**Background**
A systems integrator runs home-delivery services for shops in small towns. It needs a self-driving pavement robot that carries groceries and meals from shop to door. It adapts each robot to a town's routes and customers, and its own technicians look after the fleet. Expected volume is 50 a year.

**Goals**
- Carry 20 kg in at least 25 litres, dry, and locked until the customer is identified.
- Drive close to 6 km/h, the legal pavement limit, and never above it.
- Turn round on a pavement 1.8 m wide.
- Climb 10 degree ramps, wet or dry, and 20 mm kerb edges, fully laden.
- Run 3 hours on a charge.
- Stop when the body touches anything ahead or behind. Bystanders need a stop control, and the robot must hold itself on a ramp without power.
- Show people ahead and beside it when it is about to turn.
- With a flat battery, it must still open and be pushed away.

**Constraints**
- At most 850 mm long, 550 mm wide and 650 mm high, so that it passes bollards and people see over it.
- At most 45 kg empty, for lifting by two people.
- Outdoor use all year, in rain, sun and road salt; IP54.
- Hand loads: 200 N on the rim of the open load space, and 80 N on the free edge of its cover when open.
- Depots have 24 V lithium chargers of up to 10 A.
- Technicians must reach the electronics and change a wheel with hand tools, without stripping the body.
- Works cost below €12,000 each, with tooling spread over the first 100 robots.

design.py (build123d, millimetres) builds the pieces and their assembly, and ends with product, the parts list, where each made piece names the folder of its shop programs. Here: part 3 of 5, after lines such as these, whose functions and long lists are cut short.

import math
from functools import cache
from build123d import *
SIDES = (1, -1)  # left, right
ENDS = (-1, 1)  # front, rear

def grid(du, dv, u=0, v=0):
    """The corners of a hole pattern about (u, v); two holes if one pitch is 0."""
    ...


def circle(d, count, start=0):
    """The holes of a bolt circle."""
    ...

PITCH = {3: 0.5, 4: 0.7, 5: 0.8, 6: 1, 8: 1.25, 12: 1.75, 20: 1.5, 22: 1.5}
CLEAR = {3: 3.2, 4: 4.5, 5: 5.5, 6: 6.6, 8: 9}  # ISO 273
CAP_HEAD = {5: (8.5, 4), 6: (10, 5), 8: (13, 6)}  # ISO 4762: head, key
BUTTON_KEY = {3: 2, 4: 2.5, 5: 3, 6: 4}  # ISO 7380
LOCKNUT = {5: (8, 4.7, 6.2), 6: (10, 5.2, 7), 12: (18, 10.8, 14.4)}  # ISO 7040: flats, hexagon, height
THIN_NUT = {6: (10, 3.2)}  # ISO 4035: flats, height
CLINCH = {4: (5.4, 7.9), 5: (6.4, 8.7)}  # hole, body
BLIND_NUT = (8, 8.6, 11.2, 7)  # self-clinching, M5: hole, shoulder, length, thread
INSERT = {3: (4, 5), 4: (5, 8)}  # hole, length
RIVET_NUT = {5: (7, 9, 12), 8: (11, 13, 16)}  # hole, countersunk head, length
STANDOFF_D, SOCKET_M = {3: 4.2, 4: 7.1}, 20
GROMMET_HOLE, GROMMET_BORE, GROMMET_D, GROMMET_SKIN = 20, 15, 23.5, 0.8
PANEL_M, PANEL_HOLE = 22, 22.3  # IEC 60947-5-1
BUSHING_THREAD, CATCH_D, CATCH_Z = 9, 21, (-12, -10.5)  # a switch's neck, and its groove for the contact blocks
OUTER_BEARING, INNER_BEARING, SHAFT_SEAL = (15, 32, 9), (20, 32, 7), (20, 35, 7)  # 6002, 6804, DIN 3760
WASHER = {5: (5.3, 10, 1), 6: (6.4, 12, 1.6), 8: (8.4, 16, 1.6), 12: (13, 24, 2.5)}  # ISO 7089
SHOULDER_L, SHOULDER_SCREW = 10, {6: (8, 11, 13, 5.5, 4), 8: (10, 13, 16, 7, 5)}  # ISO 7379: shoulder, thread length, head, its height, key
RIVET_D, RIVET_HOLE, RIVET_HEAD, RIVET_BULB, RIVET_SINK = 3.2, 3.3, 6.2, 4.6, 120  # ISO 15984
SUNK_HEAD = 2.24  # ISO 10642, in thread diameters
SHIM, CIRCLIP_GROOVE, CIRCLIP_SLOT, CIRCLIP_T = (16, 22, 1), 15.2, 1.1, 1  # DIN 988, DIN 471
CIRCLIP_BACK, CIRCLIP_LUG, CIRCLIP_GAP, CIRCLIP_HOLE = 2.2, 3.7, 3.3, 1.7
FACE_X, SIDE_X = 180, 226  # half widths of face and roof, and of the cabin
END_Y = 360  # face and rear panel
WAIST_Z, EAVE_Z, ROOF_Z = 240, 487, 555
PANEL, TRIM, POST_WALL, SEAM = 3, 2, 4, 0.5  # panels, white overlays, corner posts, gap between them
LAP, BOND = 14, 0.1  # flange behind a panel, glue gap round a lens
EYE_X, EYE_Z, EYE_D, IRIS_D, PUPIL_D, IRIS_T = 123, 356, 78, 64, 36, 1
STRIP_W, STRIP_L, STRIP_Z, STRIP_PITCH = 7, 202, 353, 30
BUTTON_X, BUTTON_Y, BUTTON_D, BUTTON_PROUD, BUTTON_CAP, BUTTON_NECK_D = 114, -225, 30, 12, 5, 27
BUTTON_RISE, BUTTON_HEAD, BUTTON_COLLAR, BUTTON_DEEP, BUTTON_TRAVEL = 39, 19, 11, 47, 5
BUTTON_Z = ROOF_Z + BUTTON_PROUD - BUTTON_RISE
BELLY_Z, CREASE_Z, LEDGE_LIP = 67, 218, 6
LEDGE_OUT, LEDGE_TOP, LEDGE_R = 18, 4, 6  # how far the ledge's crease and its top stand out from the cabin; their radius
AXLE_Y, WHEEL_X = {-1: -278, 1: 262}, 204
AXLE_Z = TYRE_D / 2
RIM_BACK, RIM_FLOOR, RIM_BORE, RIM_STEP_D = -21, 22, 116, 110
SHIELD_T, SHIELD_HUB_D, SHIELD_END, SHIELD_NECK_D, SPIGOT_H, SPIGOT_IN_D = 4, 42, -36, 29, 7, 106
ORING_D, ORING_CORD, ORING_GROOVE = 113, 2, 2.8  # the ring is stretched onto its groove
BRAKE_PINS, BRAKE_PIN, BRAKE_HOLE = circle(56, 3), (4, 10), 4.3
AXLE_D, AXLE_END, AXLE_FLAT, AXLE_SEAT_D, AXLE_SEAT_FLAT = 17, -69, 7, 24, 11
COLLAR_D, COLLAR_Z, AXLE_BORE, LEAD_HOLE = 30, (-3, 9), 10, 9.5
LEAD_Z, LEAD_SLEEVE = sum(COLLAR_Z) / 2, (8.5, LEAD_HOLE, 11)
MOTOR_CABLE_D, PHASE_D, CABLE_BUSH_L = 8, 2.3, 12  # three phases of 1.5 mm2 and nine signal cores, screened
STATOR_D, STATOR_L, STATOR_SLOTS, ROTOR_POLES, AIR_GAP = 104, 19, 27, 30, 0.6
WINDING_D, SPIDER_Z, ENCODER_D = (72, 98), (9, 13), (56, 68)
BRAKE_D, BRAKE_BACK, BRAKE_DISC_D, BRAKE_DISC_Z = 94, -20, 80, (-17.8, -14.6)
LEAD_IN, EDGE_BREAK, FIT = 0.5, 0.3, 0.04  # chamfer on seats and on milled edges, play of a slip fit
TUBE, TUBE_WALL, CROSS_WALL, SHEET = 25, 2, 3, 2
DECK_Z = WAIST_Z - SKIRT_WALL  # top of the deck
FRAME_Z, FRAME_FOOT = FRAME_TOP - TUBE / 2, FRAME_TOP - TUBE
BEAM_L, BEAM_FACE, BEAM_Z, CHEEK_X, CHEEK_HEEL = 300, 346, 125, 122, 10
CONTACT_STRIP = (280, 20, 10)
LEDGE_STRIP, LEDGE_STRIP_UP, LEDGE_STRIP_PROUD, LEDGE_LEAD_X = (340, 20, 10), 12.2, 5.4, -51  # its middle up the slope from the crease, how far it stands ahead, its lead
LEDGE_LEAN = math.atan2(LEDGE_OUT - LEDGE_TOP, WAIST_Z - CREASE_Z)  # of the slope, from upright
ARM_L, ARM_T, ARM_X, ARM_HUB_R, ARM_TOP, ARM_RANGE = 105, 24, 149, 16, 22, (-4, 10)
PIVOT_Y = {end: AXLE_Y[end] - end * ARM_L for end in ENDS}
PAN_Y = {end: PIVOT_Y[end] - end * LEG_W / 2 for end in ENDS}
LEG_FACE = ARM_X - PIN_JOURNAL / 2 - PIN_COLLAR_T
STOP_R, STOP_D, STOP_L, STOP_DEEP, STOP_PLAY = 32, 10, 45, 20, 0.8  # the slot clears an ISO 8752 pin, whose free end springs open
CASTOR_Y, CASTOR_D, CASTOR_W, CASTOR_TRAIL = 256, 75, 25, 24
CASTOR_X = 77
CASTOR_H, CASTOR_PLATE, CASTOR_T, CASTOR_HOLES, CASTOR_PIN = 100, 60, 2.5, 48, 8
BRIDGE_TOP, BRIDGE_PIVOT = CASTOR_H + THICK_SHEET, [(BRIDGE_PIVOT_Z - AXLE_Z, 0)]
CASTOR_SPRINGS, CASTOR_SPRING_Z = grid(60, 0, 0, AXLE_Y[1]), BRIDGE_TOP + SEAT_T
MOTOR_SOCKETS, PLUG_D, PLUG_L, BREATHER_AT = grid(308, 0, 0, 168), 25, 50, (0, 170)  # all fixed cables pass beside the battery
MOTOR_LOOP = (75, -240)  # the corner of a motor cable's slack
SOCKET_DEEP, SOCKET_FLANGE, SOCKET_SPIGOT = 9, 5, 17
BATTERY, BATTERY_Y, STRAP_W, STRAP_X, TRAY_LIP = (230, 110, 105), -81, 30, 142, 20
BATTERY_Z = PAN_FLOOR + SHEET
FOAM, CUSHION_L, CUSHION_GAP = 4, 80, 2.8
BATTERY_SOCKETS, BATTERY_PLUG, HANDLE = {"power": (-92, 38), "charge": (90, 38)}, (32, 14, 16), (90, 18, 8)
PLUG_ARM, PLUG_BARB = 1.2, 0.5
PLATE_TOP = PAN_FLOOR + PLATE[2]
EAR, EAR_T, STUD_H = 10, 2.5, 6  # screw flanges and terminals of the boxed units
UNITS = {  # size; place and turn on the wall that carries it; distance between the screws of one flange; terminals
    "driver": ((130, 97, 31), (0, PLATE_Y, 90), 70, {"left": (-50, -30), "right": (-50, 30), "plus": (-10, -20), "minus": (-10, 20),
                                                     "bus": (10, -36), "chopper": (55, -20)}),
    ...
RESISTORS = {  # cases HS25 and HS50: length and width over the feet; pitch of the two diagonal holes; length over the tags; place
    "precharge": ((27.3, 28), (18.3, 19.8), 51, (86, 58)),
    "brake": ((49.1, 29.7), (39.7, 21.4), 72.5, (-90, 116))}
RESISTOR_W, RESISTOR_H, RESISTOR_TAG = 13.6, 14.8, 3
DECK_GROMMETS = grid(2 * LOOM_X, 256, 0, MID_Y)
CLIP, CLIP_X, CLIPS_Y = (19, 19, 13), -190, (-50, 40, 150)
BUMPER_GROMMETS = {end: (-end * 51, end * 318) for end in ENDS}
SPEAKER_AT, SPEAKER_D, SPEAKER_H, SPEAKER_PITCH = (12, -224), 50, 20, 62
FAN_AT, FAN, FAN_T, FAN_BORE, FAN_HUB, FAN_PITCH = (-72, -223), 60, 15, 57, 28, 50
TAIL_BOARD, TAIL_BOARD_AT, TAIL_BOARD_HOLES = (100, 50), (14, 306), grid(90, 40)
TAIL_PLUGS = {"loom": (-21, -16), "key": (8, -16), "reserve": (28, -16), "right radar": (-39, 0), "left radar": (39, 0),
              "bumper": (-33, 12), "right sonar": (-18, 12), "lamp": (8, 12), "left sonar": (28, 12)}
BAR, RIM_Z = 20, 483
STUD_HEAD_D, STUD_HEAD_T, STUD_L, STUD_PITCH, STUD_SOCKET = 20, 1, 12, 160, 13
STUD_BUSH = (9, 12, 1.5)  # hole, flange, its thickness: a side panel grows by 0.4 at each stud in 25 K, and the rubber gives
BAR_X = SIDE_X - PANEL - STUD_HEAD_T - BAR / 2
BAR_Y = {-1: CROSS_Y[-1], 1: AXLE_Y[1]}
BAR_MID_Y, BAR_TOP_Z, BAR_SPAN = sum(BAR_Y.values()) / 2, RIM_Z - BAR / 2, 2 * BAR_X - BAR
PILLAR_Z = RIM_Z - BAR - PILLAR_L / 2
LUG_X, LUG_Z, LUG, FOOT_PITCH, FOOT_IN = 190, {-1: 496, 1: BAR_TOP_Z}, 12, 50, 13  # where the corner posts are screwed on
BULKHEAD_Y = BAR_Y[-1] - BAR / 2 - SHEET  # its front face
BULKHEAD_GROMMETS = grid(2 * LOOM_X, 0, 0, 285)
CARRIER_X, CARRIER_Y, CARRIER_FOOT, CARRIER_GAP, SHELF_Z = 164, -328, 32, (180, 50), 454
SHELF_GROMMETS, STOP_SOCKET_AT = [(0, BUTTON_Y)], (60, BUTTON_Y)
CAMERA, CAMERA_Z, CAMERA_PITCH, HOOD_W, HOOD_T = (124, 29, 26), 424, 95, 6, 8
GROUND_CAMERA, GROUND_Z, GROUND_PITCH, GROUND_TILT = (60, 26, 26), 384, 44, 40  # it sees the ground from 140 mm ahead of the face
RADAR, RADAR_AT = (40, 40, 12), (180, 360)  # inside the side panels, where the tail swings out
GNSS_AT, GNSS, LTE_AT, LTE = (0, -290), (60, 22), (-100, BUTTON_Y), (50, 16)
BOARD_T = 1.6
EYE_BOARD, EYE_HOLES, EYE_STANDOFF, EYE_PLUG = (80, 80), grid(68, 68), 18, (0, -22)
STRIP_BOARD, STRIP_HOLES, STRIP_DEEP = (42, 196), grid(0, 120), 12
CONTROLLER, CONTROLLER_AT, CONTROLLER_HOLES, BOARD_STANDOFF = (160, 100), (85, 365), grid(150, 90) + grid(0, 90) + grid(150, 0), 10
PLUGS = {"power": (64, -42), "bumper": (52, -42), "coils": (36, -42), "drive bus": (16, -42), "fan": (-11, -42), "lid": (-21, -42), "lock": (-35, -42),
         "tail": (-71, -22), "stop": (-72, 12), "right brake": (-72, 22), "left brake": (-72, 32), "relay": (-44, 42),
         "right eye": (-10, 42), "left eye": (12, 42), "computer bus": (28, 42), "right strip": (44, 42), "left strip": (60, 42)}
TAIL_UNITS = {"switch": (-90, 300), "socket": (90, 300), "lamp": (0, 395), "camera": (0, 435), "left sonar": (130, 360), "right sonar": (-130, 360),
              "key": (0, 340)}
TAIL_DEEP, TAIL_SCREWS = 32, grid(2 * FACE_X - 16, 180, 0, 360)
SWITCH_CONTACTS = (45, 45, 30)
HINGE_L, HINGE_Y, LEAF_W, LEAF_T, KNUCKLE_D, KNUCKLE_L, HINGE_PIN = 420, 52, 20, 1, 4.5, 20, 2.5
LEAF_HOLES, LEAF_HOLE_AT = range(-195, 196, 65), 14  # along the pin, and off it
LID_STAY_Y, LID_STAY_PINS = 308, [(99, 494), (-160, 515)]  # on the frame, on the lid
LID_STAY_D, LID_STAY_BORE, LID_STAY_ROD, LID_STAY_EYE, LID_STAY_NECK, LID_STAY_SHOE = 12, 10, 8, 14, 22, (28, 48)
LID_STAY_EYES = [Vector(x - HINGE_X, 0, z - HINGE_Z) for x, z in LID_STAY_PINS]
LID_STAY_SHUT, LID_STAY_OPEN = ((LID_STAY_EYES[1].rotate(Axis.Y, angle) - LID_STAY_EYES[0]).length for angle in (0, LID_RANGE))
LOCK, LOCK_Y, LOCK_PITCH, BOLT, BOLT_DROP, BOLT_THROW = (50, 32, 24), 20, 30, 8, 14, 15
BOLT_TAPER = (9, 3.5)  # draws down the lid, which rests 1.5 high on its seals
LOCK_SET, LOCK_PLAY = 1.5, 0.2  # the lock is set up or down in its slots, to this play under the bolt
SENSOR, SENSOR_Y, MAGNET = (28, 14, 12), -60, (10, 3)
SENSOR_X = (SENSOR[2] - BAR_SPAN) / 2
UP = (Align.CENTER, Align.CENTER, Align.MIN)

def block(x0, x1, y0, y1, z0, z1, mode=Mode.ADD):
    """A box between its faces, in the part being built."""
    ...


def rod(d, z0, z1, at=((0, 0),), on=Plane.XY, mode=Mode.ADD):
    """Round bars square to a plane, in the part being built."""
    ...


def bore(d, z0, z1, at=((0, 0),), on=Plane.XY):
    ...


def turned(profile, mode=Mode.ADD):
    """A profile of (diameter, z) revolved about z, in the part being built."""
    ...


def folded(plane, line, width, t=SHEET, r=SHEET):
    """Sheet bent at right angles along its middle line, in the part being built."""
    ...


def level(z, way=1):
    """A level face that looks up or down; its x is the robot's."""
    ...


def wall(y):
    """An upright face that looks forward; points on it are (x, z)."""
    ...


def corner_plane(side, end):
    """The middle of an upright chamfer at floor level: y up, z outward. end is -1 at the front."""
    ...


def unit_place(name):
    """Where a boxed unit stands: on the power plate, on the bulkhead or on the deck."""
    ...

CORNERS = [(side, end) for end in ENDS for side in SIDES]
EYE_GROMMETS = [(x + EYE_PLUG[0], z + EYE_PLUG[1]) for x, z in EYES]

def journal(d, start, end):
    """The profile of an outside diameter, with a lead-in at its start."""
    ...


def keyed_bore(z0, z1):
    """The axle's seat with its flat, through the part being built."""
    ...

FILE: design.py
def make_stator():
    with BuildPart() as stator:
        with BuildSketch(level(SEAM)):
            Circle(STATOR_D / 2)
            with PolarLocations(STATOR_D / 2, STATOR_SLOTS):
                Rectangle(4, 2, mode=Mode.SUBTRACT)
        extrude(amount=STATOR_L - 2 * SEAM)
        rod(WINDING_D[1], -2, STATOR_L + 2)  # end turns
        bore(WINDING_D[0], -2, STATOR_L + 2)
        rod(WINDING_D[0], *SPIDER_Z)
        bore(LUG, *SPIDER_Z, circle(48, 4))
        rod(AXLE_SEAT_D + 10, COLLAR_Z[1], STATOR_L)
        keyed_bore(0, STATOR_L)
    return stator.part


def make_rotor():
    with BuildPart() as rotor:
        with BuildSketch():
            Circle(RIM_BORE / 2 - FIT)
            Circle(STATOR_D / 2 + AIR_GAP, mode=Mode.SUBTRACT)
            with PolarLocations(STATOR_D / 2 + AIR_GAP, ROTOR_POLES):
                Rectangle(5, 1, mode=Mode.SUBTRACT)  # between the magnets
        extrude(amount=STATOR_L)
        chamfer(rotor.edges().filter_by(GeomType.CIRCLE).group_by(SortBy.RADIUS)[-1], LEAD_IN)
    return rotor.part


def make_brake_magnet():
    with BuildPart() as brake:
        rod(BRAKE_D, BRAKE_BACK, COLLAR_Z[0])
        bore(BRAKE_DISC_D + 2, BRAKE_DISC_Z[0] - 0.2, BRAKE_DISC_Z[1] + 0.2)  # released
        bore(BRAKE_DISC_D - LAP, BRAKE_BACK, BRAKE_DISC_Z[0])
        keyed_bore(BRAKE_BACK, 0)
    return brake.part


def make_brake_disc():
    with BuildPart() as disc:
        rod(BRAKE_DISC_D, *BRAKE_DISC_Z)
        bore(SHIELD_NECK_D, *BRAKE_DISC_Z)
        with Locations(*[Pos(x, y, BRAKE_DISC_Z[0]) * Rot(180, 0, 0) for x, y in BRAKE_PINS]):
            CounterSinkHole(BRAKE_HOLE / 2, BRAKE_HOLE / 2 + LEAD_IN, counter_sink_angle=90)
    return disc.part


def make_encoder_reader():
    with BuildPart() as reader:
        with PolarLocations(ENCODER_D[0] / 2 + 1, 1, 45):
            Box(10, 12, 6.3, align=UP)
    return reader.part


def make_castor_plate():
    with BuildPart() as plate:
        with BuildSketch(level(CASTOR_H)):
            RectangleRounded(CASTOR_PLATE, CASTOR_PLATE, 6)
        extrude(amount=-CASTOR_T)
        bore(CLEAR[6], 0, CASTOR_H, grid(CASTOR_HOLES, CASTOR_HOLES))
        rod(42, CASTOR_H - 10, CASTOR_H)  # ball race
        rod(12, CASTOR_H - 17, CASTOR_H)  # king pin
        rod(20, CASTOR_H - 19, CASTOR_H - 16.2)
    return plate.part


def make_castor_fork():
    hub, crown, inside = (CASTOR_TRAIL, CASTOR_D / 2), CASTOR_H - 16.1, CASTOR_W / 2 + 2
    with BuildPart() as fork:
        with BuildSketch(Plane.YZ):
            Polygon((-15, crown), (hub[0] - 7, hub[1] - 5), (hub[0] + 8, hub[1] + 3), (15, crown), align=None)
            with Locations(hub):
                Circle(9)
        extrude(amount=inside + CASTOR_T, both=True)
        block(-inside, inside, -CASTOR_D, CASTOR_D, 0, crown, Mode.SUBTRACT)
        rod(44, crown, crown + 6)
        bore(12.1, crown, CASTOR_H)
        rod(CASTOR_PIN, -inside - CASTOR_T - 1, inside + CASTOR_T + 1, [hub], Plane.YZ)
    return fork.part


def make_castor_wheel():
    with BuildPart() as wheel:
        Cylinder(CASTOR_D / 2, CASTOR_W)
        fillet(wheel.edges().filter_by(GeomType.CIRCLE), 7)
        Cylinder(CASTOR_PIN, CASTOR_W + 3.6)
        Hole(CASTOR_PIN / 2 + FIT)
    return wheel.part


def make_battery():
    top, (length, width, high), y, (u, v) = BATTERY[2], HANDLE, -BATTERY[1] / 3, BATTERY_SOCKETS["power"]
    with BuildPart() as battery:
        Box(*BATTERY, align=UP)
        fillet(battery.edges(), 4)
        rod(10, top, top + STUD_H, [BATTERY_SOCKETS["charge"]])
        with Locations((u, v, top - STUD_H)):
            Box(*BATTERY_PLUG, align=UP, mode=Mode.SUBTRACT)
        bore(2 * PLUG_BARB, 0, BATTERY_PLUG[1], grid(BATTERY_PLUG[0], 0, u, top - STUD_H / 2), wall(v + BATTERY_PLUG[1] / 2))
        folded(wall(y), [(-length / 2, top), (-length / 2, top + high), (length / 2, top + high), (length / 2, top)], width)  # carrying strap
    return battery.part


def make_battery_plug():
    """A springy arm at each end latches it in the pack's socket."""
    length, width, high = BATTERY_PLUG
    with BuildPart() as body:
        Box(*BATTERY_PLUG, align=UP)
        chamfer(body.edges().group_by(Axis.Z)[0], LEAD_IN)
        rod(2 * PLUG_BARB, 0, width, grid(length, 0, 0, STUD_H / 2), wall(width / 2))
        with Locations(*grid(length - 3 * PLUG_ARM, 0)):
            Box(PLUG_ARM, width, high - 2 * PLUG_ARM, align=UP, mode=Mode.SUBTRACT)
    return body.part


def make_unit(name, fins=0):
    """A cased unit with a screw flange at each end and its terminals on top."""
    (length, width, height), _, pitch, terminals = UNITS[name]
    with BuildPart() as unit:
        Box(length, width, height, align=UP)
        fillet(unit.edges().filter_by(Axis.Z), 3)
        Box(length + 2 * EAR, pitch + EAR + 4, EAR_T, align=UP)
        bore(CLEAR[4], 0, EAR_T, grid(length + EAR, pitch))
        if fins:
            with Locations((0, 0, height)), GridLocations(length / (fins + 1), 0, fins, 1):
                Box(4, width / 2, height / 2, mode=Mode.SUBTRACT)
        with Locations(*[(u, v, height) for u, v in terminals.values()]):
            Box(11, 9, STUD_H, align=UP)
    return unit.part


def make_resistor(name):
    """An aluminium case with a foot at two opposite corners, and a tag at each end."""
    (length, width), pitch, overall, _ = RESISTORS[name]
    with BuildPart() as resistor:
        Box(length, RESISTOR_W, RESISTOR_H, align=UP)
        fillet(resistor.edges().filter_by(Axis.X).group_by(Axis.Z)[-1], 3)
        for way in SIDES:
            block(way * length / 2, way * (pitch[0] - length / 2), 0, way * width / 2, 0, EAR_T)
        bore(CLEAR[3], 0, EAR_T, grid(*pitch)[::3])
        rod(RESISTOR_TAG, -overall / 2, overall / 2, [(0, RESISTOR_H / 2)], Plane.YZ)
    return resistor.part


def make_contact_strip(size=CONTACT_STRIP):
    with BuildPart() as strip:
        Box(*size, align=UP)
        fillet(strip.edges().filter_by(Axis.X).group_by(Axis.Z)[-1], size[2] / 2)
    return strip.part


def make_fan_frame():
    with BuildPart() as frame:
        with BuildSketch():
            RectangleRounded(FAN, FAN, 4)
            Circle(FAN_BORE / 2, mode=Mode.SUBTRACT)
        extrude(amount=FAN_T)
        with PolarLocations(FAN / 4, 4):
            Box(FAN / 2, 3, 2, align=UP)  # struts
        rod(FAN_HUB, 0, 2)
        rod(3, 0, FAN_T - 2)
        rod(5, FAN_T - 3, FAN_T - 2)
        bore(CLEAR[4], 0, FAN_T, grid(FAN_PITCH, FAN_PITCH))
    return frame.part


def make_fan_rotor():
    with BuildPart() as rotor:
        rod(FAN_HUB, 2.2, FAN_T - 3.2)
        with Locations((0, 0, FAN_T / 2)), PolarLocations(FAN_BORE / 3, 7):
            Box(15, 11, 1, rotation=(40, 0, 0))
        bore(3.1, 0, FAN_T)
    return rotor.part


def make_speaker():
    with BuildPart() as speaker:
        with BuildSketch():
            SlotCenterToCenter(SPEAKER_PITCH, EAR, rotation=90)
        extrude(amount=EAR_T)
        turned([(0, 0), (SPEAKER_D, 0), (SPEAKER_D, 4), (28, 12), (28, SPEAKER_H), (0, SPEAKER_H)])
        Cone(SPEAKER_D / 2 - 2, 8, 7, align=UP, mode=Mode.SUBTRACT)
        bore(CLEAR[4], 0, EAR_T, grid(0, SPEAKER_PITCH))
    return speaker.part


def make_stereo_camera():
    with BuildPart() as camera:
        with BuildSketch():
            SlotOverall(*CAMERA[:2])
        extrude(amount=CAMERA[2])
        bore(LUG, CAMERA[2] - 1, CAMERA[2], grid(CAMERA_PITCH, 0) + [(0, 0)])  # lenses
        bore(4, 0, 8, grid(CAMERA_PITCH, 0))
    return camera.part


def make_ground_camera():
    """Its front is slanted, so that it looks down over the band."""
    width, high, deep = GROUND_CAMERA
    chin = deep - high * math.tan(math.radians(GROUND_TILT))
    with BuildPart() as camera:
        with BuildSketch(Plane.YZ):
            Polygon((-high / 2, 0), (high / 2, 0), (high / 2, deep), (-high / 2, chin), align=None)
        extrude(amount=width / 2, both=True)
        bore(LUG, -1, 0, grid(GROUND_PITCH / 2, 0), Plane(Pos(0, 0, (deep + chin) / 2) * Rot(GROUND_TILT, 0, 0)))  # lamp and lens
        bore(4, 0, 8, grid(GROUND_PITCH, 0))
    return camera.part


def make_side_radar():
    with BuildPart() as radar:
        Box(*RADAR, align=UP)
        fillet(radar.edges().filter_by(Axis.Z), 4)
    return radar.part


def make_antenna(d, h):
    with BuildPart() as antenna:
        rod(d, 0, h)
        fillet(antenna.edges().sort_by(Axis.Z)[-1], h / 3)
    return antenna.part


def catch_groove():
    """The groove round a switch's neck, in the part being built."""
    low, high = CATCH_Z
    turned([(CATCH_D, low), (PANEL_HOLE, low), (PANEL_HOLE, high), (CATCH_D, high)], Mode.SUBTRACT)


def make_button_body():
    with BuildPart() as body:
        rod(BUTTON_D - SEAM, 0, BUTTON_COLLAR)
        rod(PANEL_M, -LAP, 0)
        catch_groove()
        bore(12.2, 0, BUTTON_COLLAR)
        bore(16.2, 0, BUTTON_TRAVEL + 2)
    return body.part


def make_button_head():
    with BuildPart() as head:
        rod(BUTTON_D, BUTTON_RISE - BUTTON_CAP, BUTTON_RISE)
        fillet(head.edges().sort_by(Axis.Z)[-1], 2)
        rod(BUTTON_NECK_D, BUTTON_RISE - BUTTON_HEAD, BUTTON_RISE - BUTTON_CAP)
        rod(12, BUTTON_TRAVEL, BUTTON_RISE)
        rod(16, BUTTON_TRAVEL, BUTTON_TRAVEL + 2)
    return head.part


def make_contacts(length, width, deep):
    """A switch's contact blocks; they clip onto its neck behind the nut."""
    with BuildPart() as contacts:
        block(-length / 2, length / 2, -width / 2, width / 2, -LAP - deep, -LAP)
        fillet(contacts.edges().filter_by(Axis.Z), 2)
        rod(PANEL_M + 3, -LAP - 2, -BUSHING_THREAD)
        turned([(0, -LAP), (PANEL_M, -LAP), (PANEL_M, CATCH_Z[0]), (CATCH_D, CATCH_Z[0]), (PANEL_M, CATCH_Z[1]),
                (PANEL_M, -BUSHING_THREAD), (0, -BUSHING_THREAD)], Mode.SUBTRACT)
    return contacts.part


def make_panel_unit(d, h, edge, recess=0, grip=0, deep=TAIL_DEEP):
    """A round fitting for a 22 mm panel hole; its head stands on z = 0."""
    with BuildPart() as unit:
        rod(d, 0, h)
        fillet(unit.edges().sort_by(Axis.Z)[-1], edge)
        rod(PANEL_M, -deep, 0)
        if recess:
            bore(recess, h - 1, h)
        if grip:
            block(-3, 3, edge - d / 2, d / 2 - edge, h - 1, h + grip)
            catch_groove()
    return unit.part


def make_lock_body():
    """Lies on the rail at z = 0; the bolt runs along x."""
    length, high, deep = LOCK
    with BuildPart() as body:
        block(-length / 2, length / 2, BOLT - high, BOLT, 0, deep)
        guard = length / 2 + BOLT_THROW + 2 * SHEET
        folded(wall(-BOLT_DROP), [(0, deep + SHEET / 2), (guard, deep + SHEET / 2), (guard, 0)], 2 * BOLT)  # keeps tools off the bolt's tip
        with BuildSketch():
            with Locations(*grid(LOCK_PITCH, 0)):
                SlotCenterToCenter(2 * LOCK_SET, CLEAR[5], rotation=90)
        extrude(amount=deep, mode=Mode.SUBTRACT)
        with Locations((0, -BOLT_DROP, deep / 2)):
            Box(length, BOLT + 0.2, BOLT + 0.2, align=(Align.MIN, Align.CENTER, Align.CENTER), mode=Mode.SUBTRACT)
            Box(BOLT_THROW + 2, BOLT + 4.2, BOLT + 4.2, align=(Align.MAX, Align.CENTER, Align.CENTER), mode=Mode.SUBTRACT)
    return body.part


def make_lock_bolt():
    tip, half = LOCK[0] / 2 + BOLT_THROW, BOLT / 2
    with BuildPart() as bolt:
        with BuildSketch():
            Polygon((0, -half), (tip - BOLT_TAPER[0], -half), (tip, BOLT_TAPER[1] - half), (tip, half), (0, half), align=None)
        extrude(amount=half, both=True)
        block(-2, 0, -half - 2, half + 2, -half - 2, half + 2)
    return bolt.part


def make_lid_sensor():
    with BuildPart() as sensor:
        Box(*SENSOR, align=UP)
    return sensor.part


def hinge_knuckles(first):
    """Rolls the leaf being built round the pin, along y, and notches it for the other leaf."""
    rod(KNUCKLE_D, -HINGE_L / 2, HINGE_L / 2, on=Plane.XZ)
    with Locations(*[(0, (k + 0.5) * KNUCKLE_L - HINGE_L / 2) for k in range(first, HINGE_L // KNUCKLE_L, 2)]):
        Box(KNUCKLE_D + SEAM, KNUCKLE_L + 2 * BOND, KNUCKLE_D + SEAM, mode=Mode.SUBTRACT)

def make_hinge_fixed_leaf():
    """Hangs down between the rail and the side panel."""
    back = KNUCKLE_D / 2
    with BuildPart() as leaf:
        block(back - LEAF_T, back, -HINGE_L / 2, HINGE_L / 2, -LEAF_W, 0)
        hinge_knuckles(1)
        rod(HINGE_PIN, -HINGE_L / 2, HINGE_L / 2, on=Plane.XZ)
        with Locations(*on(flank(back, 1), [(y, -LEAF_HOLE_AT) for y in LEAF_HOLES])):
            CounterSinkHole(RIVET_HOLE / 2, RIVET_HEAD / 2, LEAF_T, RIVET_SINK)
    return leaf.part


def make_hinge_moving_leaf():
    back = KNUCKLE_D / 2
    with BuildPart() as leaf:
        block(-LEAF_W, 0, -HINGE_L / 2, HINGE_L / 2, back - LEAF_T, back)
        hinge_knuckles(0)
        bore(HINGE_PIN + 2 * FIT, -HINGE_L / 2, HINGE_L / 2, on=Plane.XZ)
        with Locations(*on(level(back - LEAF_T), [(-LEAF_HOLE_AT, y) for y in LEAF_HOLES], flip=True)):
            CounterSinkHole(CLEAR[3] / 2, SUNK_HEAD * 3 / 2, counter_sink_angle=90)
    return leaf.part


def stay_eye(x):
    """An eye of the lid stay, in the part being built."""
    rod(LID_STAY_EYE, BOND - SHOULDER_L / 2, SHOULDER_L / 2 - BOND, [(x, 0)])
    bore(SHOULDER_SCREW[6][0] + BOND, -SHOULDER_L, SHOULDER_L, [(x, 0)])


def make_lid_stay_tube():
    near, far = LID_STAY_SHOE
    with BuildPart() as tube:
        rod(LID_STAY_ROD, 0, LID_STAY_NECK, on=Plane.YZ)
        rod(LID_STAY_D, LID_STAY_NECK, LID_STAY_SHUT - LID_STAY_NECK, on=Plane.YZ)
        stay_eye(0)
        bore(LID_STAY_ROD + BOND, near, LID_STAY_SHUT, on=Plane.YZ)
        bore(LID_STAY_BORE + BOND, near - 3, far + LID_STAY_OPEN - LID_STAY_SHUT, on=Plane.YZ)
    return tube.part


def make_lid_stay_rod():
    with BuildPart() as slider:
        rod(LID_STAY_BORE, *LID_STAY_SHOE, on=Plane.YZ)
        rod(LID_STAY_ROD, LID_STAY_SHOE[1], LID_STAY_SHUT, on=Plane.YZ)
        stay_eye(LID_STAY_SHUT)
    return slider.part


# ======== Standard parts

@cache
def make_ring(inside, outside, height):
    with BuildPart() as ring:
        rod(outside, 0, height)
        bore(inside, 0, height)
    return ring.part


def make_broken_ring(inside, outside, height):
    with BuildPart() as ring:
        add(make_ring(inside, outside, height))
        chamfer(ring.edges().filter_by(GeomType.CIRCLE), 0.3)
    return ring.part


def make_inner_ring(d, outside, width):
    return make_broken_ring(d, d + 0.32 * (outside - d), width)


def make_outer_ring(d, outside, width):
    return make_broken_ring(d + 0.35 * (outside - d), outside, width)


def make_shaft_seal():
    d, outside, width = SHAFT_SEAL
    case = [(outside - 1, 0), (outside, 0.7), (outside, width - 0.7), (outside - 1, width), (outside - 3.5, width), (outside - 3.5, 2)]
    lips = [(d + 4, 2), (d + 5, width - 0.5), (d + 3, width - 0.5), (d, width - 2), (d + 2.5, 2), (d, 0.7), (d, 0.3), (d + 3, 0)]
    with BuildPart() as seal:
        turned(case + lips)
    return seal.part


def make_o_ring():
    with BuildPart() as ring:
        Torus((ORING_D + ORING_CORD) / 2, ORING_CORD / 2)
    return ring.part


def make_pin(d, length):
    with BuildPart() as pin:
        rod(d, 0, length)
        chamfer(pin.edges().filter_by(GeomType.CIRCLE), 0.3)
    return pin.part


def hexagon(flats, z0, z1, mode=Mode.ADD):
    with BuildSketch(level(z0)) as outline:
        RegularPolygon(flats / 2, 6, major_radius=False)
    extrude(outline.sketch, amount=z1 - z0, mode=mode)


@cache
def make_button_screw(m, length):
    with BuildPart() as screw:
        turned([(0, -length), (0.76 * m, -length), (m, 0.12 * m - length), (m, 0), (1.9 * m, 0), (1.9 * m, 0.08 * m),
                (1.6 * m, 0.3 * m), (0.8 * m, 0.55 * m), (0, 0.55 * m)])
        hexagon(BUTTON_KEY[m], 0.2 * m, m, Mode.SUBTRACT)
    return screw.part


@cache
def make_cap_screw(m, length):
    with BuildPart() as screw:
        rod(m, -length, 0)
        rod(CAP_HEAD[m][0], 0, m)
        chamfer([screw.edges().sort_by(Axis.Z)[k] for k in (0, -1)], LEAD_IN)
        hexagon(CAP_HEAD[m][1], 0.45 * m, m, Mode.SUBTRACT)
    return screw.part


def make_sunk_screw(m, length):
    with BuildPart() as screw:
        turned([(0, -length), (0.8 * m, -length), (m, 0.1 * m - length), (m, (1 - SUNK_HEAD) * m / 2), (SUNK_HEAD * m, 0), (0, 0)])
        hexagon(BUTTON_KEY[m], -0.4 * m, 0, Mode.SUBTRACT)
    return screw.part


def make_shoulder_screw(m):
    """The shoulder's end seats on z = 0."""
    d, thread, head, high, key = SHOULDER_SCREW[m]
    top = SHOULDER_L + high
    with BuildPart() as screw:
        turned([(0, -thread), *journal(m, -thread, 0), (d, 0), (d, SHOULDER_L), *reversed(journal(head, top, SHOULDER_L)), (0, top)])
        hexagon(key, top - 0.6 * high, top, Mode.SUBTRACT)
    return screw.part


def make_blind_rivet():
    """As it is set, in the hinge's leaf and the rail's wall."""
    grip, sink = LEAF_T + TUBE_WALL, (RIVET_HEAD - RIVET_D) / 2 / math.tan(math.radians(RIVET_SINK / 2))
    with BuildPart() as rivet:
        turned([(0, -grip - RIVET_D), (RIVET_D, -grip - RIVET_D), (RIVET_BULB, -grip - 1), (RIVET_BULB, -grip), (RIVET_D, -grip), (RIVET_D, -sink), (RIVET_HEAD, 0), (0, 0)])
    return rivet.part


def make_locknut(m):
    flats, high, total = LOCKNUT[m]
    with BuildPart() as nut:
        hexagon(flats, 0, high)
        rod(0.9 * flats, high, total)
        bore(m, 0, total)
    return nut.part


def make_thin_nut(m):
    flats, high = THIN_NUT[m]
    with BuildPart() as nut:
        hexagon(flats, 0, high)
        bore(m, 0, high)
    return nut.part


@cache
def make_panel_nut(m):
    with BuildPart() as nut:
        hexagon(m + 5, 0, 5)
        bore(m, 0, 5)
    return nut.part


@cache
def make_rivet_nut(m):
    hole, head, length = RIVET_NUT[m]
    with BuildPart() as nut:
        turned([(m, 0), (head, 0), (hole, (hole - head) / 2), (hole, -length), (m, -length)])
    return nut.part


@cache
def make_clinch_nut(m):
    with BuildPart() as nut:
        rod(CLINCH[m][0], -0.9, 0)
        rod(CLINCH[m][1], 0, 2)
        bore(m, -1, 2)
    return nut.part


def make_blind_nut():
    hole, shoulder, length, thread = BLIND_NUT
    with BuildPart() as nut:
        rod(hole, -1, length - 1)
        rod(shoulder, 0, 4)
        bore(5, -1, thread)
    return nut.part


def make_clinch_stud(length):
    with BuildPart() as stud:
        turned([(0, length), *journal(5, length, 0), (0, 0)])
    return stud.part


@cache
def make_insert(m):
    with BuildPart() as insert:
        rod(INSERT[m][0], -INSERT[m][1], 0)
        bore(m, -INSERT[m][1], 0)
    return insert.part


def make_bonding_stud():
    with BuildPart() as stud:
        rod(STUD_HEAD_D, 0, STUD_HEAD_T)
        rod(5, -STUD_L, 0)
    return stud.part


@cache
def make_grommet(skin=0):
    with BuildPart() as grommet:
        rod(GROMMET_D, 0, 2)
        rod(GROMMET_D, -SHEET - 2, -SHEET)
        fillet(grommet.edges().filter_by(GeomType.CIRCLE), 0.8)
        rod(GROMMET_HOLE, -SHEET, 0)
        bore(GROMMET_BORE, -SHEET - 2, 2 - skin)
    return grommet.part


def make_pan_fitting(d, h):
    """A sealed M20 fitting with a hexagon, and a spigot or cap on it."""
    with BuildPart() as fitting:
        rod(SOCKET_M, -SOCKET_DEEP, 0)
        hexagon(SOCKET_M + 4, 0, SOCKET_FLANGE)
        rod(d, SOCKET_FLANGE, h)
    return fitting.part


def make_motor_plug():
    with BuildPart() as body:
        turned([(0, SOCKET_SPIGOT), (SOCKET_M, SOCKET_SPIGOT), (SOCKET_M, SOCKET_FLANGE), (PLUG_D, SOCKET_FLANGE), (PLUG_D, PLUG_L - LAP),
                (MOTOR_CABLE_D + 4, PLUG_L), (0, PLUG_L)])
    return body.part


def make_cable_bush():
    with BuildPart() as bush:
        rod(AXLE_BORE, 0, CABLE_BUSH_L)
        rod(AXLE_BORE + 4, -2, 0)
        bore(MOTOR_CABLE_D, -2, CABLE_BUSH_L)
    return bush.part


def make_stud_bush():
    hole, flange, thick = STUD_BUSH
    with BuildPart() as bush:
        rod(hole, -TUBE_WALL, 0)
        rod(flange, 0, thick)
        bore(5, -TUBE_WALL, thick)
    return bush.part


def make_circlip():
    inner, eye = CIRCLIP_GROOVE / 2, (CIRCLIP_GAP + CIRCLIP_LUG) / 2
    eyes = grid(2 * eye, 0, 0, -math.sqrt((inner + CIRCLIP_LUG / 2) ** 2 - eye ** 2))
    with BuildPart() as ring:
        rod(CIRCLIP_GROOVE + 1.6 * CIRCLIP_BACK, 0, CIRCLIP_T, [(0, 0.2 * CIRCLIP_BACK)])
        rod(CIRCLIP_LUG, 0, CIRCLIP_T, eyes)
        bore(CIRCLIP_GROOVE, 0, CIRCLIP_T)
        bore(CIRCLIP_HOLE, 0, CIRCLIP_T, eyes)
        block(-CIRCLIP_GAP / 2 - BOND, CIRCLIP_GAP / 2 + BOND, -CIRCLIP_GROOVE, 0, 0, CIRCLIP_T, Mode.SUBTRACT)
    return ring.part


def make_cable_clip():
    width, length, high = CLIP
    with BuildPart() as clip:
        Box(width, length, SHEET, align=UP)
        Box(width, length / 3, high, align=UP)
        block(SHEET - width / 2, width / 2 - SHEET, -length, length, SHEET, high - SHEET, Mode.SUBTRACT)
    return clip.part


def make_spring_pin():
    with BuildPart() as pin:
        add(make_pin(STOP_D, STOP_L))
        bore(STOP_D - 4, 0, STOP_L)
        block(0, STOP_D, -0.5, 0.5, 0, STOP_L, Mode.SUBTRACT)
    return pin.part


def make_bush(inside, outside, length, flange, thick):
    with BuildPart() as bush:
        rod(outside, thick - length, 0)
        rod(flange, 0, thick)
        with Locations((0, 0, thick)):
            CounterSinkHole(inside / 2, inside / 2 + LEAD_IN, counter_sink_angle=90)
    return bush.part


# ======== Places

def on(plane, spots, lift=0, flip=False):
    """Places at spots on a face, lifted off it; flipped, their z points into the face."""
    return [plane.location * Pos(u, v, lift) * Rot(180 * flip, 0, 0) for u, v in spots]


def flank(x, way):
    """An upright face that looks to the left (1) or right (-1); points on it are (y, z) to the left, (-y, z) to the right."""
    return Plane((x, 0, 0), x_dir=(0, way, 0), z_dir=(way, 0, 0))


def copies(piece, places):
    return [place * piece for place in places]


# A hub's z points outward and its x down; an arm's x points from its pivot to its axle and its y up.
HUBS = [Plane((side * WHEEL_X, AXLE_Y[end], AXLE_Z), x_dir=(0, 0, -1), z_dir=(side, 0, 0)) for side, end in CORNERS]
ARMS = [Plane((side * ARM_X, PIVOT_Y[end], AXLE_Z), x_dir=(0, end, 0), z_dir=(end, 0, 0)) for side, end in CORNERS]
LEGS = [Plane((side * LEG_FACE, PIVOT_Y[end], AXLE_Z), x_dir=(0, 0, 1), z_dir=(side, 0, 0)) for side, end in CORNERS]
CLAMPS = [Plane((side * ARM_X, AXLE_Y[end], AXLE_Z - AXLE_FLAT), x_dir=(0, 1, 0), z_dir=(0, 0, -1)) for side, end in CORNERS]
STRIPS = [Plane(corner_plane(side, -1).location * Pos(0, STRIP_Z) * Rot(0, 0, 90 - 90 * side)) for side in SIDES]  # x points to the side panel
MOTORS = HUBS[:2]
SPRINGS = [(side * ARM_X, AXLE_Y[end]) for side, end in CORNERS]
CASTORS = grid(2 * CASTOR_X, 0, 0, CASTOR_Y)
LOCK_FACE = Plane((-BAR_SPAN / 2, LOCK_Y, BAR_TOP_Z), x_dir=(0, 1, 0), z_dir=(1, 0, 0))
DECK, BULKHEAD, CARRIER, FACE, TAIL = level(DECK_Z), wall(BULKHEAD_Y), wall(CARRIER_Y), wall(-END_Y), wall(END_Y)
BUMPERS = [Plane((0, end * BEAM_FACE, BEAM_Z), x_dir=(-end, 0, 0), z_dir=(0, end, 0)) for end in ENDS]
LEDGE_SLOPES = [Plane((0, end * (END_Y + LEDGE_OUT - LEDGE_STRIP_UP * math.sin(LEDGE_LEAN)), CREASE_Z + LEDGE_STRIP_UP * math.cos(LEDGE_LEAN)),
                      x_dir=(-end, 0, 0), z_dir=(0, end * math.cos(LEDGE_LEAN), math.sin(LEDGE_LEAN))) for end in ENDS]
LID_STAY = Plane((LID_STAY_PINS[0][0], LID_STAY_Y + WASHER[6][2] + SHOULDER_L / 2, LID_STAY_PINS[0][1]), x_dir=LID_STAY_EYES[1] - LID_STAY_EYES[0], z_dir=(0, 1, 0))
LOWER_SEATS = [Plane((*spot, z)) for spots, z in ((SPRINGS, AXLE_Z + ARM_TOP), (CASTOR_SPRINGS, BRIDGE_TOP)) for spot in spots]


def each(planes, lift=0, spots=((0, 0),), flip=False):
    return [place for plane in planes for place in on(plane, spots, lift, flip)]


def across(ys, z):
    """Tubes across the robot at the front and the rear, with their outer faces away from the middle."""
    return [Pos(0, ys[end], z) * Rot(0, 0, 90 + 90 * end) for end in ENDS]


def strap_leg(side):
    return flank(side * (BATTERY[0] / 2 + CUSHION_GAP), -side).location * Pos(-side * BATTERY_Y, BATTERY_Z + BATTERY[2] / 2)


def panel_fixings(lift, flip=False):
    return [place for side in SIDES for y in BAR_Y.values()
            for place in on(flank(side * BAR_X, side), grid(0, STUD_PITCH, side * y, PILLAR_Z), lift, flip)]


def lug_fixings(end, lift=0):
    face = BULKHEAD if end < 0 else wall(BAR_Y[1] + BAR / 2)
    return on(face, grid(2 * LUG_X, 0, 0, LUG_Z[end]), end * lift, end < 0)


def tail_unit(*names):
    return on(TAIL, [TAIL_UNITS[name] for name in names], flip=True)


# ======== Harness

def terminal(unit, name):
    size, _, _, terminals = UNITS[unit]
    return (unit_place(unit) * Pos(*terminals[name], size[2] + STUD_H)).position


def battery_lead(name, du=0):
    high = BATTERY_PLUG[2] - STUD_H if name == "power" else STUD_H
    return Vector(*BATTERY_SOCKETS[name], BATTERY[2] + high) + Vector(du, BATTERY_Y, BATTERY_Z)


def tag(resistor, way):
    _, _, overall, (x, y) = RESISTORS[resistor]
    return Vector(x + way * (overall - RESISTOR_TAG) / 2, y, PLATE_TOP + (RESISTOR_H + RESISTOR_TAG) / 2)


def tail_board_plug(name):
    return DECK.from_local_coords(Vector(*TAIL_PLUGS[name], BOARD_STANDOFF - SHEET + BOARD_T) + Vector(TAIL_BOARD_AT))


def plug(name):
    return BULKHEAD.from_local_coords(Vector(*PLUGS[name], BOARD_STANDOFF - SHEET + BOARD_T) + Vector(CONTROLLER_AT))


def tail_plug(name, du=0, dv=0):
    deep = LAP + SWITCH_CONTACTS[2] if name == "switch" else TAIL_DEEP
    return TAIL.from_local_coords(Vector(*TAIL_UNITS[name], deep) + Vector(du, dv))


def rise(point, z):
    """From a terminal straight up or down to a height."""
    return [point, (point.X, point.Y, z)]


def reach(point, y):
    """From a terminal straight forward or back."""
    return [point, (point.X, y, point.Z)]


def cable(d, colour, start, between, end, first_body="frame"):
    """A cable along straight runs, with bends of four diameters' radius; start and end each lead away from their terminal."""
    corners = [Vector(p) for p in (*start, *between, *reversed(end))]
    ways = [(b - a).normalized() for a, b in zip(corners, corners[1:])]
    through = [(corners[0], ways[0])]
    for corner, a, b in zip(corners[1:], ways, ways[1:]):
        back = 4 * d * math.tan(math.radians(a.get_angle(b)) / 2)
        through += [(corner - a * back, a), (corner + b * back, b)]
    through.append((corners[-1], ways[-1]))
    return {"d": d, "finish": f"{colour} plastic",
            "through": [[first_body if k < 2 else "frame", [round(v, 2) for v in p], [round(v, 3) for v in way]] for k, (p, way) in enumerate(through)]}


def to_nose(side, du, dv, low, y):
    """From the pan up through the deck and forward through the bulkhead, off the grommets' middles by du and dv."""
    x, deck_y, z = side * DECK_GROMMETS[1][0] + du, DECK_GROMMETS[1][1] + dv, BULKHEAD_GROMMETS[0][1] + dv
    return [(x, deck_y + 110, low), (x, deck_y, low), (x, deck_y, z), (x, y, z)]


def to_tail(side, du, low, z):
    """From the pan up through the deck, and back beside the liner."""
    x, y = side * DECK_GROMMETS[0][0] + du, DECK_GROMMETS[0][1]
    return [(x, y, low), (x, y, WAIST_Z + 10), (x + side * 18, y + 30, z), (x + side * 18, BAR_Y[1] + 20, z)]


def behind_bulkhead(du, dv, y):
    """From the nose back through the bulkhead's right grommet."""
    x, z = BULKHEAD_GROMMETS[1][0] + du, BULKHEAD_GROMMETS[1][1] + dv
    return [(x, y, z), (x, BULKHEAD_Y + 16, z)]


def along_deck(du, y, z):
    """Back through the clips beside the liner, and up over the rear sill."""
    x, low = CLIP_X + du, DECK_Z + CLIP[2] / 2
    return [(x, CLIPS_Y[0] - 55, low), (x, CLIPS_Y[-1] + 35, low), (x, BAR_Y[1] - 25, z), (x, y, z)]


def bumper_lead(end, z):
    """From a contact strip up through the deck."""
    (x, y), strip_y = BUMPER_GROMMETS[end], end * (BEAM_FACE + CONTACT_STRIP[2] / 3)
    return [(x, strip_y, BEAM_Z + CONTACT_STRIP[1] / 2), (x, strip_y, BEAM_Z + 40), (x, y, FRAME_FOOT), (x, y, z)]


def power_cables():
    return [
        cable(5, "red", rise(battery_lead("power", -8), 215), [], rise(terminal("fuse", "in"), 215)),
        cable(5, "red", rise(terminal("fuse", "out"), 150), to_tail(-1, -3, 170, 290), reach(tail_plug("switch", -5), 288)),
        cable(5, "red", rise(terminal("contactor 1", "in"), 195), to_tail(-1, 3, 195, 297), reach(tail_plug("switch", 5), 282)),
        cable(5, "red", rise(terminal("contactor 1", "out"), 158), [], rise(terminal("contactor 2", "in"), 158)),
        cable(5, "red", rise(terminal("contactor 2", "out"), 156), [], rise(terminal("driver", "plus"), 156)),
        cable(5, "black", rise(battery_lead("power", 8), 215), [], rise(terminal("driver", "minus"), 215)),
        cable(5, "red", rise(terminal("contactor 1", "out") + (5, 0, 0), 155), [], rise(tag("precharge", 1), 155)),
        cable(5, "red", rise(tag("precharge", -1), 155), [], rise(terminal("contactor 2", "out") + (5, 0, 0), 155)),
        *[cable(3, "white", rise(terminal("driver", "chopper") - (0, 3 * way, 0), 135), [], rise(tag("brake", way), 135)) for way in SIDES],
        cable(5, "red", rise(terminal("contactor 1", "in") - (5, 0, 0), 158), [], rise(terminal("branch fuse", "in"), 158)),
        cable(3, "red", rise(terminal("branch fuse", "out"), 125), [], rise(terminal("converter", "plus"), 125)),
        cable(3, "black", rise(terminal("driver", "minus") - (4, 0, 0), 135), [], rise(terminal("converter", "minus"), 135)),
        cable(5, "orange", rise(battery_lead("charge"), 212), to_tail(1, 0, 212, 295), reach(tail_plug("socket"), 285)),
        cable(4, "yellow", rise(terminal("converter", "computer"), 192), to_nose(-1, 3, -3, 192, -262), reach(terminal("computer", "power"), -262)),
        cable(4, "yellow", rise(terminal("converter", "board"), 204), to_nose(1, 3, -3, 204, -222), reach(plug("power"), -222))]


def motor_cables():
    cables, parting, winding, over = [], COLLAR_Z[0] - 6, WINDING_D[0] / 2, SPIDER_Z[1] + 4
    for hub, (x, z), name in zip(MOTORS, MOTOR_SOCKETS, ("left", "right")):
        at, arm = hub.from_local_coords, f"front {name} arm"
        loop_x, loop_y, driver = math.copysign(MOTOR_LOOP[0], x), MOTOR_LOOP[1], terminal("driver", name)
        cables += [cable(MOTOR_CABLE_D, "black", [at((0, 0, parting)), (loop_x, AXLE_Y[-1], AXLE_Z)], [(loop_x, loop_y, z)],
                         reach(Vector(x, PAN_Y[-1] - PLUG_L, z), loop_y), arm),
                   cable(MOTOR_CABLE_D, "black", reach(Vector(x, PAN_Y[-1] + SOCKET_DEEP, z), driver.Y), [], rise(driver, z))]
        # In the axle its cores part: the three phases, then Hall sensors, brake coil and encoder.
        for d, u, v, end in (*[(PHASE_D, 0, k * PHASE_D, [(winding, k * PHASE_D, LEAD_Z)]) for k in (-1, 0, 1)],
                             (2.2, -2.2, -1.1, [(winding, -1.1, LEAD_Z + 2.2)]),
                             (2, 2, -1.1, [(32, -8, COLLAR_Z[0]), (20, -1.1, LEAD_Z - 2)]),
                             (1.5, -2, 1.1, [(24, 15.5, over), (24, 1.1, over), (24, 1.1, LEAD_Z + 2)])):
            lead = cable(d, "blue", [at((u - 1, v, parting)), at((u - 1, v, LEAD_Z - u))], [], [at(p) for p in end])
            cables.append({**lead, "through": [[arm, *rest] for _, *rest in lead["through"]]})
    return cables


def signal_cables():
    eyes = [CARRIER.from_local_coords((x, z, EYE_STANDOFF - SHEET)) for x, z in EYE_GROMMETS]
    strips = [[plane.from_local_coords((0, 0, -deep)) for deep in (STRIP_DEEP + BOARD_T, STRIP_DEEP + 35)] for plane in STRIPS]
    button = Vector(BUTTON_X, BUTTON_Y, BUTTON_Z - BUTTON_DEEP)
    lock = LOCK_FACE.from_local_coords((-LOCK[0] / 2, -BOLT_DROP, LOCK[2] / 2))
    sensor = Vector(SENSOR_X, SENSOR_Y - SENSOR[0] / 2, BAR_TOP_Z)
    fan = Vector(FAN_AT[0] + FAN / 2, FAN_AT[1], DECK_Z + FAN_T / 2)
    brakes = [Vector(x + 3 * side, PAN_Y[-1] + SOCKET_DEEP, z + 6) for (x, z), side in zip(MOTOR_SOCKETS, SIDES)]
    stop_plug, stop_socket = (Vector(*STOP_SOCKET_AT, SHELF_Z + z) for z in (PLUG_L, -SOCKET_DEEP))
    radars = [Vector(side * (SIDE_X - PANEL - RADAR[2]), *RADAR_AT) for side in SIDES]
    coax_z = SHELF_Z + 10
    return [
        cable(4, "grey", rise(terminal("driver", "bus"), 196), [(120, 60, 196)] + to_nose(1, -3, -3, 196, -246), reach(plug("drive bus"), -246)),
        cable(4, "blue", rise(terminal("contactor 1", "coil"), 188), to_nose(1, -3, 3, 188, -234), reach(plug("coils"), -234)),
        cable(3, "blue", rise(terminal("contactor 1", "coil") - (3, 0, 0), 148), [], rise(terminal("contactor 2", "coil"), 148)),
        *[cable(3, "white", [brake], to_nose(side, 3 * side, 3, brake.Z, -212)[1:] + [(25 * side + 20, -212, 310)], reach(plug(f"{name} brake"), -212))
          for brake, side, name in zip(brakes, SIDES, ("left", "right"))],
        # The leads of stop button and light strips have slack for drawing the nose 260 mm forward, where their plugs are pulled.
        cable(4, "yellow", rise(button, SHELF_Z + 6), [(150, -310, SHELF_Z + 6), (50, -315, SHELF_Z + 16), (10, -270, 515)], rise(stop_plug, 524)),
        cable(4, "yellow", rise(stop_socket - (0, 3, 0), 425), [(60, -303, 385)], rise(terminal("safety relay", "button"), 378)),
        cable(3, "yellow", rise(stop_socket + (0, 3, 0), plug("stop").Z), [], reach(plug("stop"), stop_socket.Y + 3)),
        cable(5, "blue", rise(terminal("safety relay", "board"), plug("relay").Z), [], reach(plug("relay"), -240)),
        cable(4, "grey", reach(eyes[0], -285), [], reach(plug("left eye"), -240)),
        cable(4, "grey", reach(eyes[1], -284), [(40, -284, EYE_Z - 22)], reach(plug("right eye"), -260)),
        cable(4, "grey", strips[0], [(178, -285, 255), (190, -215, 255), (190, -230, 440), (145, -280, 440)], reach(plug("left strip"), -260)),
        cable(4, "grey", strips[1], [(-178, -280, 255), (-110, -275, 270), (50, -275, 310)], reach(plug("right strip"), -250)),
        cable(3, "black", bumper_lead(-1, 295), [], reach(plug("bumper"), -265)),
        # Each strip on the ledge is in series with the one behind the skirt.
        *[cable(3, "black", [face.from_local_coords((LEDGE_LEAD_X, 0, -deep)) for deep in (0, 18)], [],
                rise(bumper.from_local_coords((LEDGE_LEAD_X, CONTACT_STRIP[1] / 2, CONTACT_STRIP[2] / 3)), BEAM_Z + 40))
          for face, bumper in zip(LEDGE_SLOPES, BUMPERS)],
        cable(3, "grey", reach(terminal("computer", "bus"), -255), [], reach(plug("computer bus"), -255)),
        cable(4, "black", reach(Vector(0, CARRIER_Y, CAMERA_Z), -290), [], reach(terminal("computer", "camera"), -265)),
        cable(4, "black", reach(Vector(0, CARRIER_Y, GROUND_Z), -310), [], reach(terminal("computer", "ground"), -275)),
        cable(4, "blue", rise(terminal("router", "lan"), 290), [(0, -265, 325)], reach(terminal("computer", "router"), -265)),
        cable(3, "black", rise(Vector(*SPEAKER_AT, DECK_Z + SPEAKER_H), 280), [(-80, -255, 325)], reach(terminal("computer", "speaker"), -255)),
        cable(2.5, "black", [(0, GNSS_AT[1] + GNSS[0] / 2, coax_z), (0, BUTTON_Y - 2, coax_z)], [(0, BUTTON_Y - 2, 380)], rise(terminal("router", "gnss"), 310)),
        cable(2.5, "black", [(LTE_AT[0] + LTE[0] / 2, BUTTON_Y, coax_z), (0, BUTTON_Y + 2, coax_z)], [(0, BUTTON_Y + 2, 390)], rise(terminal("router", "lte"), 310)),
        cable(2, "red", [fan, fan + (12, 0, 0)], [fan + (12, 0, 25)], reach(plug("fan"), -205)),
        cable(4, "grey", reach(plug("lock"), -232), behind_bulkhead(4, 2, -240) + [(-182, -120, 340)], reach(lock, -90)),
        cable(2, "grey", reach(plug("lid"), -222), behind_bulkhead(1, 5, -226) + [(-190, -130, 340)], reach(sensor, -110)),
        cable(5, "grey", reach(plug("tail"), -250), behind_bulkhead(-3, -3, -272) + along_deck(-3, 280, 276), rise(tail_board_plug("loom"), 276)),
        *[cable(d, "grey", rise(tail_board_plug(name), tail_plug(name).Z - 30), [], reach(tail_plug(name), 305))
          for name, d in (("left sonar", 3), ("right sonar", 3), ("lamp", 3), ("key", 4))],
        *[cable(3, "grey", [radar, radar - (side * 25, 0, 0)], [(side * FACE_X, BAR_Y[1] + BAR, radar.Z)], rise(tail_board_plug(f"{name} radar"), 330))
          for radar, side, name in zip(radars, SIDES, ("left", "right"))],
        cable(4, "red", rise(terminal("reserve", "lead"), 305), [], rise(tail_board_plug("reserve"), 305)),
        cable(3, "black", bumper_lead(1, 270), [], rise(tail_board_plug("bumper"), 270)),
        cable(3, "black", reach(terminal("computer", "rear"), -250), behind_bulkhead(0, 0, -250) + along_deck(3, 275, 330), reach(tail_plug("camera"), 290))]


# ======== The product's lists

def names(piece, count, first=1):
    return [f"{piece}-{k}" for k in range(first, first + count)]


def share(piece, count, k):
    """The k-th set of so many copies."""
    return names(piece, count, (k - 1) * count + 1)


def joined(pieces, host, how):
    return [[piece, host, how] for piece in pieces]


def put(what, way=None, travel=40, **more):
    step = {"put": [what] if isinstance(what, str) else what, **more}
    return {**step, "from": list(way), "travel": travel} if way else step


def built(name, steps, way, travel, **more):
    """A group that is put together on the bench, and then put in."""
    return [{"group": name, "steps": steps}, put(f"@{name}", way, travel, **more)]


def made(folder, material, finish, **more):
    return {"folder": folder, "material": material, "finish": finish, **more}


def bought(name, material, finish, grams, **more):
    return {"bought": name, "material": material, "finish": finish, "grams": grams, **more}


def threads(m, z0, z1, at=((0, 0),), male=False):
    return [{"male": male, "d": m, "pitch": PITCH[m], "from": [u, v, z0], "to": [u, v, z1]} for u, v in at]


ABOVE, BELOW, AHEAD, BEHIND, LEFT, RIGHT = (0, 0, 1), (0, 0, -1), (0, -1, 0), (0, 1, 0), (1, 0, 0), (-1, 0, 0)
STATIONS = list(zip(range(1, 5), ("front left", "front right", "rear left", "rear right"), CORNERS))
HANDS = list(zip((1, 2), ("left", "right"), SIDES))
POSTS = ["Left front post-1", "Right front post-1", "Left rear post-1", "Right rear post-1"]
END_TUBES, LEG_NAMES = ["End tube-1", "Rear end tube-1"], names("Leg", 2) + names("Rear leg", 2)
FOOT_INSERTS = [names("Foot insert", count, first) for count, first in ((1, 1), (1, 2), (2, 3), (2, 5))]


def axle(k):
    return f"Motor axle-{k}" if k <= 2 else f"Idler axle-{k - 2}"


def tyre(k):
    return f"Tyre-{k}" if k <= 2 else f"Hard tyre-{k - 2}"


def buffer(k):
    return f"Front buffer-{k}" if k <= 2 else f"Rear buffer-{k - 2}"


def arm_body(k):
    pieces = ["Swing arm", "Lower spring seat", "Lower seat screw", "Axle clamp", "Outer bearing inner ring", "Inner bearing inner ring"]
    pieces += ["Stator", "Brake magnet", "Encoder reader", "Lead sleeve", "Cable bush"] * (k <= 2)
    return [f"{piece}-{k}" for piece in pieces] + [axle(k)] + share("Pivot bush", 2, k) + share("Clamp screw", 2, k)


def wheel_body(k):
    pieces = ["Rim", "Hub shield", "Wheel cover", "Wheel cap", "Outer bearing outer ring", "Inner bearing outer ring", "Shaft seal", "O-ring"]
    pieces += ["Rotor", "Brake disc", "Encoder ring"] * (k <= 2)
    return [f"{piece}-{k}" for piece in pieces] + [tyre(k)] + share("Shield screw", 6, k) + share("Cover screw", 3, k) + share("Shield pin", 3, k)


def station_joins(k, end):
    rim, shield, row = f"Rim-{k}", f"Hub shield-{k}", 1 + (end > 0)
    joins = (joined([f"Cross tube-{row}", f"Tie tube-{row}", "Belly pan-1"], LEG_NAMES[k - 1], "weld")
             + joined([f"Cross tube-{row}", END_TUBES[row - 1]], f"Side rail-{2 - k % 2}", "weld")
             + joined([f"Sill-{row}", "Hinge rail-1" if k % 2 else "Lock rail-1"], f"Pillar-{k}", "weld")
             + [[f"Header-{row}", "Hinge rail-1" if k % 2 else "Lock rail-1", "weld"], [f"Stop pin-{k}", LEG_NAMES[k - 1], "press"],
                [f"Seat rivet nut-{k}", END_TUBES[row - 1], "crimp"], [f"Outer bearing outer ring-{k}", rim, "press"],
                [buffer(k), f"Upper spring seat-{k}", "press"], [tyre(k), rim, "glue"], [f"Wheel cap-{k}", f"Wheel cover-{k}", "glue"]]
             + joined(share("Pivot bush", 2, k), f"Swing arm-{k}", "press")
             + joined([f"Inner bearing outer ring-{k}", f"Shaft seal-{k}"] + share("Shield pin", 3, k), shield, "press")
             + joined(FOOT_INSERTS[k - 1] + [f"Lug insert-{k}"], POSTS[k - 1], "press"))
    if k <= 2:
        joins += (joined([f"Stator-{k}", f"Brake magnet-{k}", f"Lead sleeve-{k}", f"Cable bush-{k}"], axle(k), "glue")
                  + joined([f"Rotor-{k}", f"Encoder ring-{k}"], rim, "glue")
                  + [[f"Encoder reader-{k}", f"Stator-{k}", "glue"]] + joined(share("Strip insert", 2, k), POSTS[k - 1], "press")
                  + joined([f"Running light lens-{k}", f"Turn light lens-{k}"], POSTS[k - 1], "glue"))
    else:
        joins += joined(share("Rear panel insert", 2, k - 2), POSTS[k - 1], "press") + [["Tail cover-1", POSTS[k - 1], "glue"]]
    return joins + [[f"Pivot circlip-{k}", f"Pivot pin-{k}", "snap"]]


def arm_steps(k, name, side, end):
    out, inward = (side, 0, 0), (-side, 0, 0)
    bushes = share("Pivot bush", 2, k)
    arm = [put(f"Swing arm-{k}"), put(bushes[0], (end, 0, 0)), put(bushes[1], (-end, 0, 0)),
           put(f"Lower spring seat-{k}", ABOVE), put(f"Lower seat screw-{k}", ABOVE)]
    # The arm goes onto its pin hanging down, and is swung up against its spring for the stop pin.
    hanging = {"at": ARMS[k - 1].origin, "axis": ARMS[k - 1].z_dir, "angle": -12}
    return [put(f"Pivot pin-{k}", out, 90), put(f"Pivot washer-{k}", inward), put(f"Pivot nut-{k}", inward),
            put(f"Upper spring seat-{k}", BELOW), put(f"Upper seat screw-{k}", BELOW), put(buffer(k), BELOW),
            put(f"Front spring-{k}" if k <= 2 else f"Rear spring-{k - 2}", BELOW, 150), *built(f"{name} arm", arm, out, 70, turn=hanging),
            put([f"Stop pin-{k}", f"Pivot shim-{k}"], out, 60), put(f"Pivot circlip-{k}", out)]
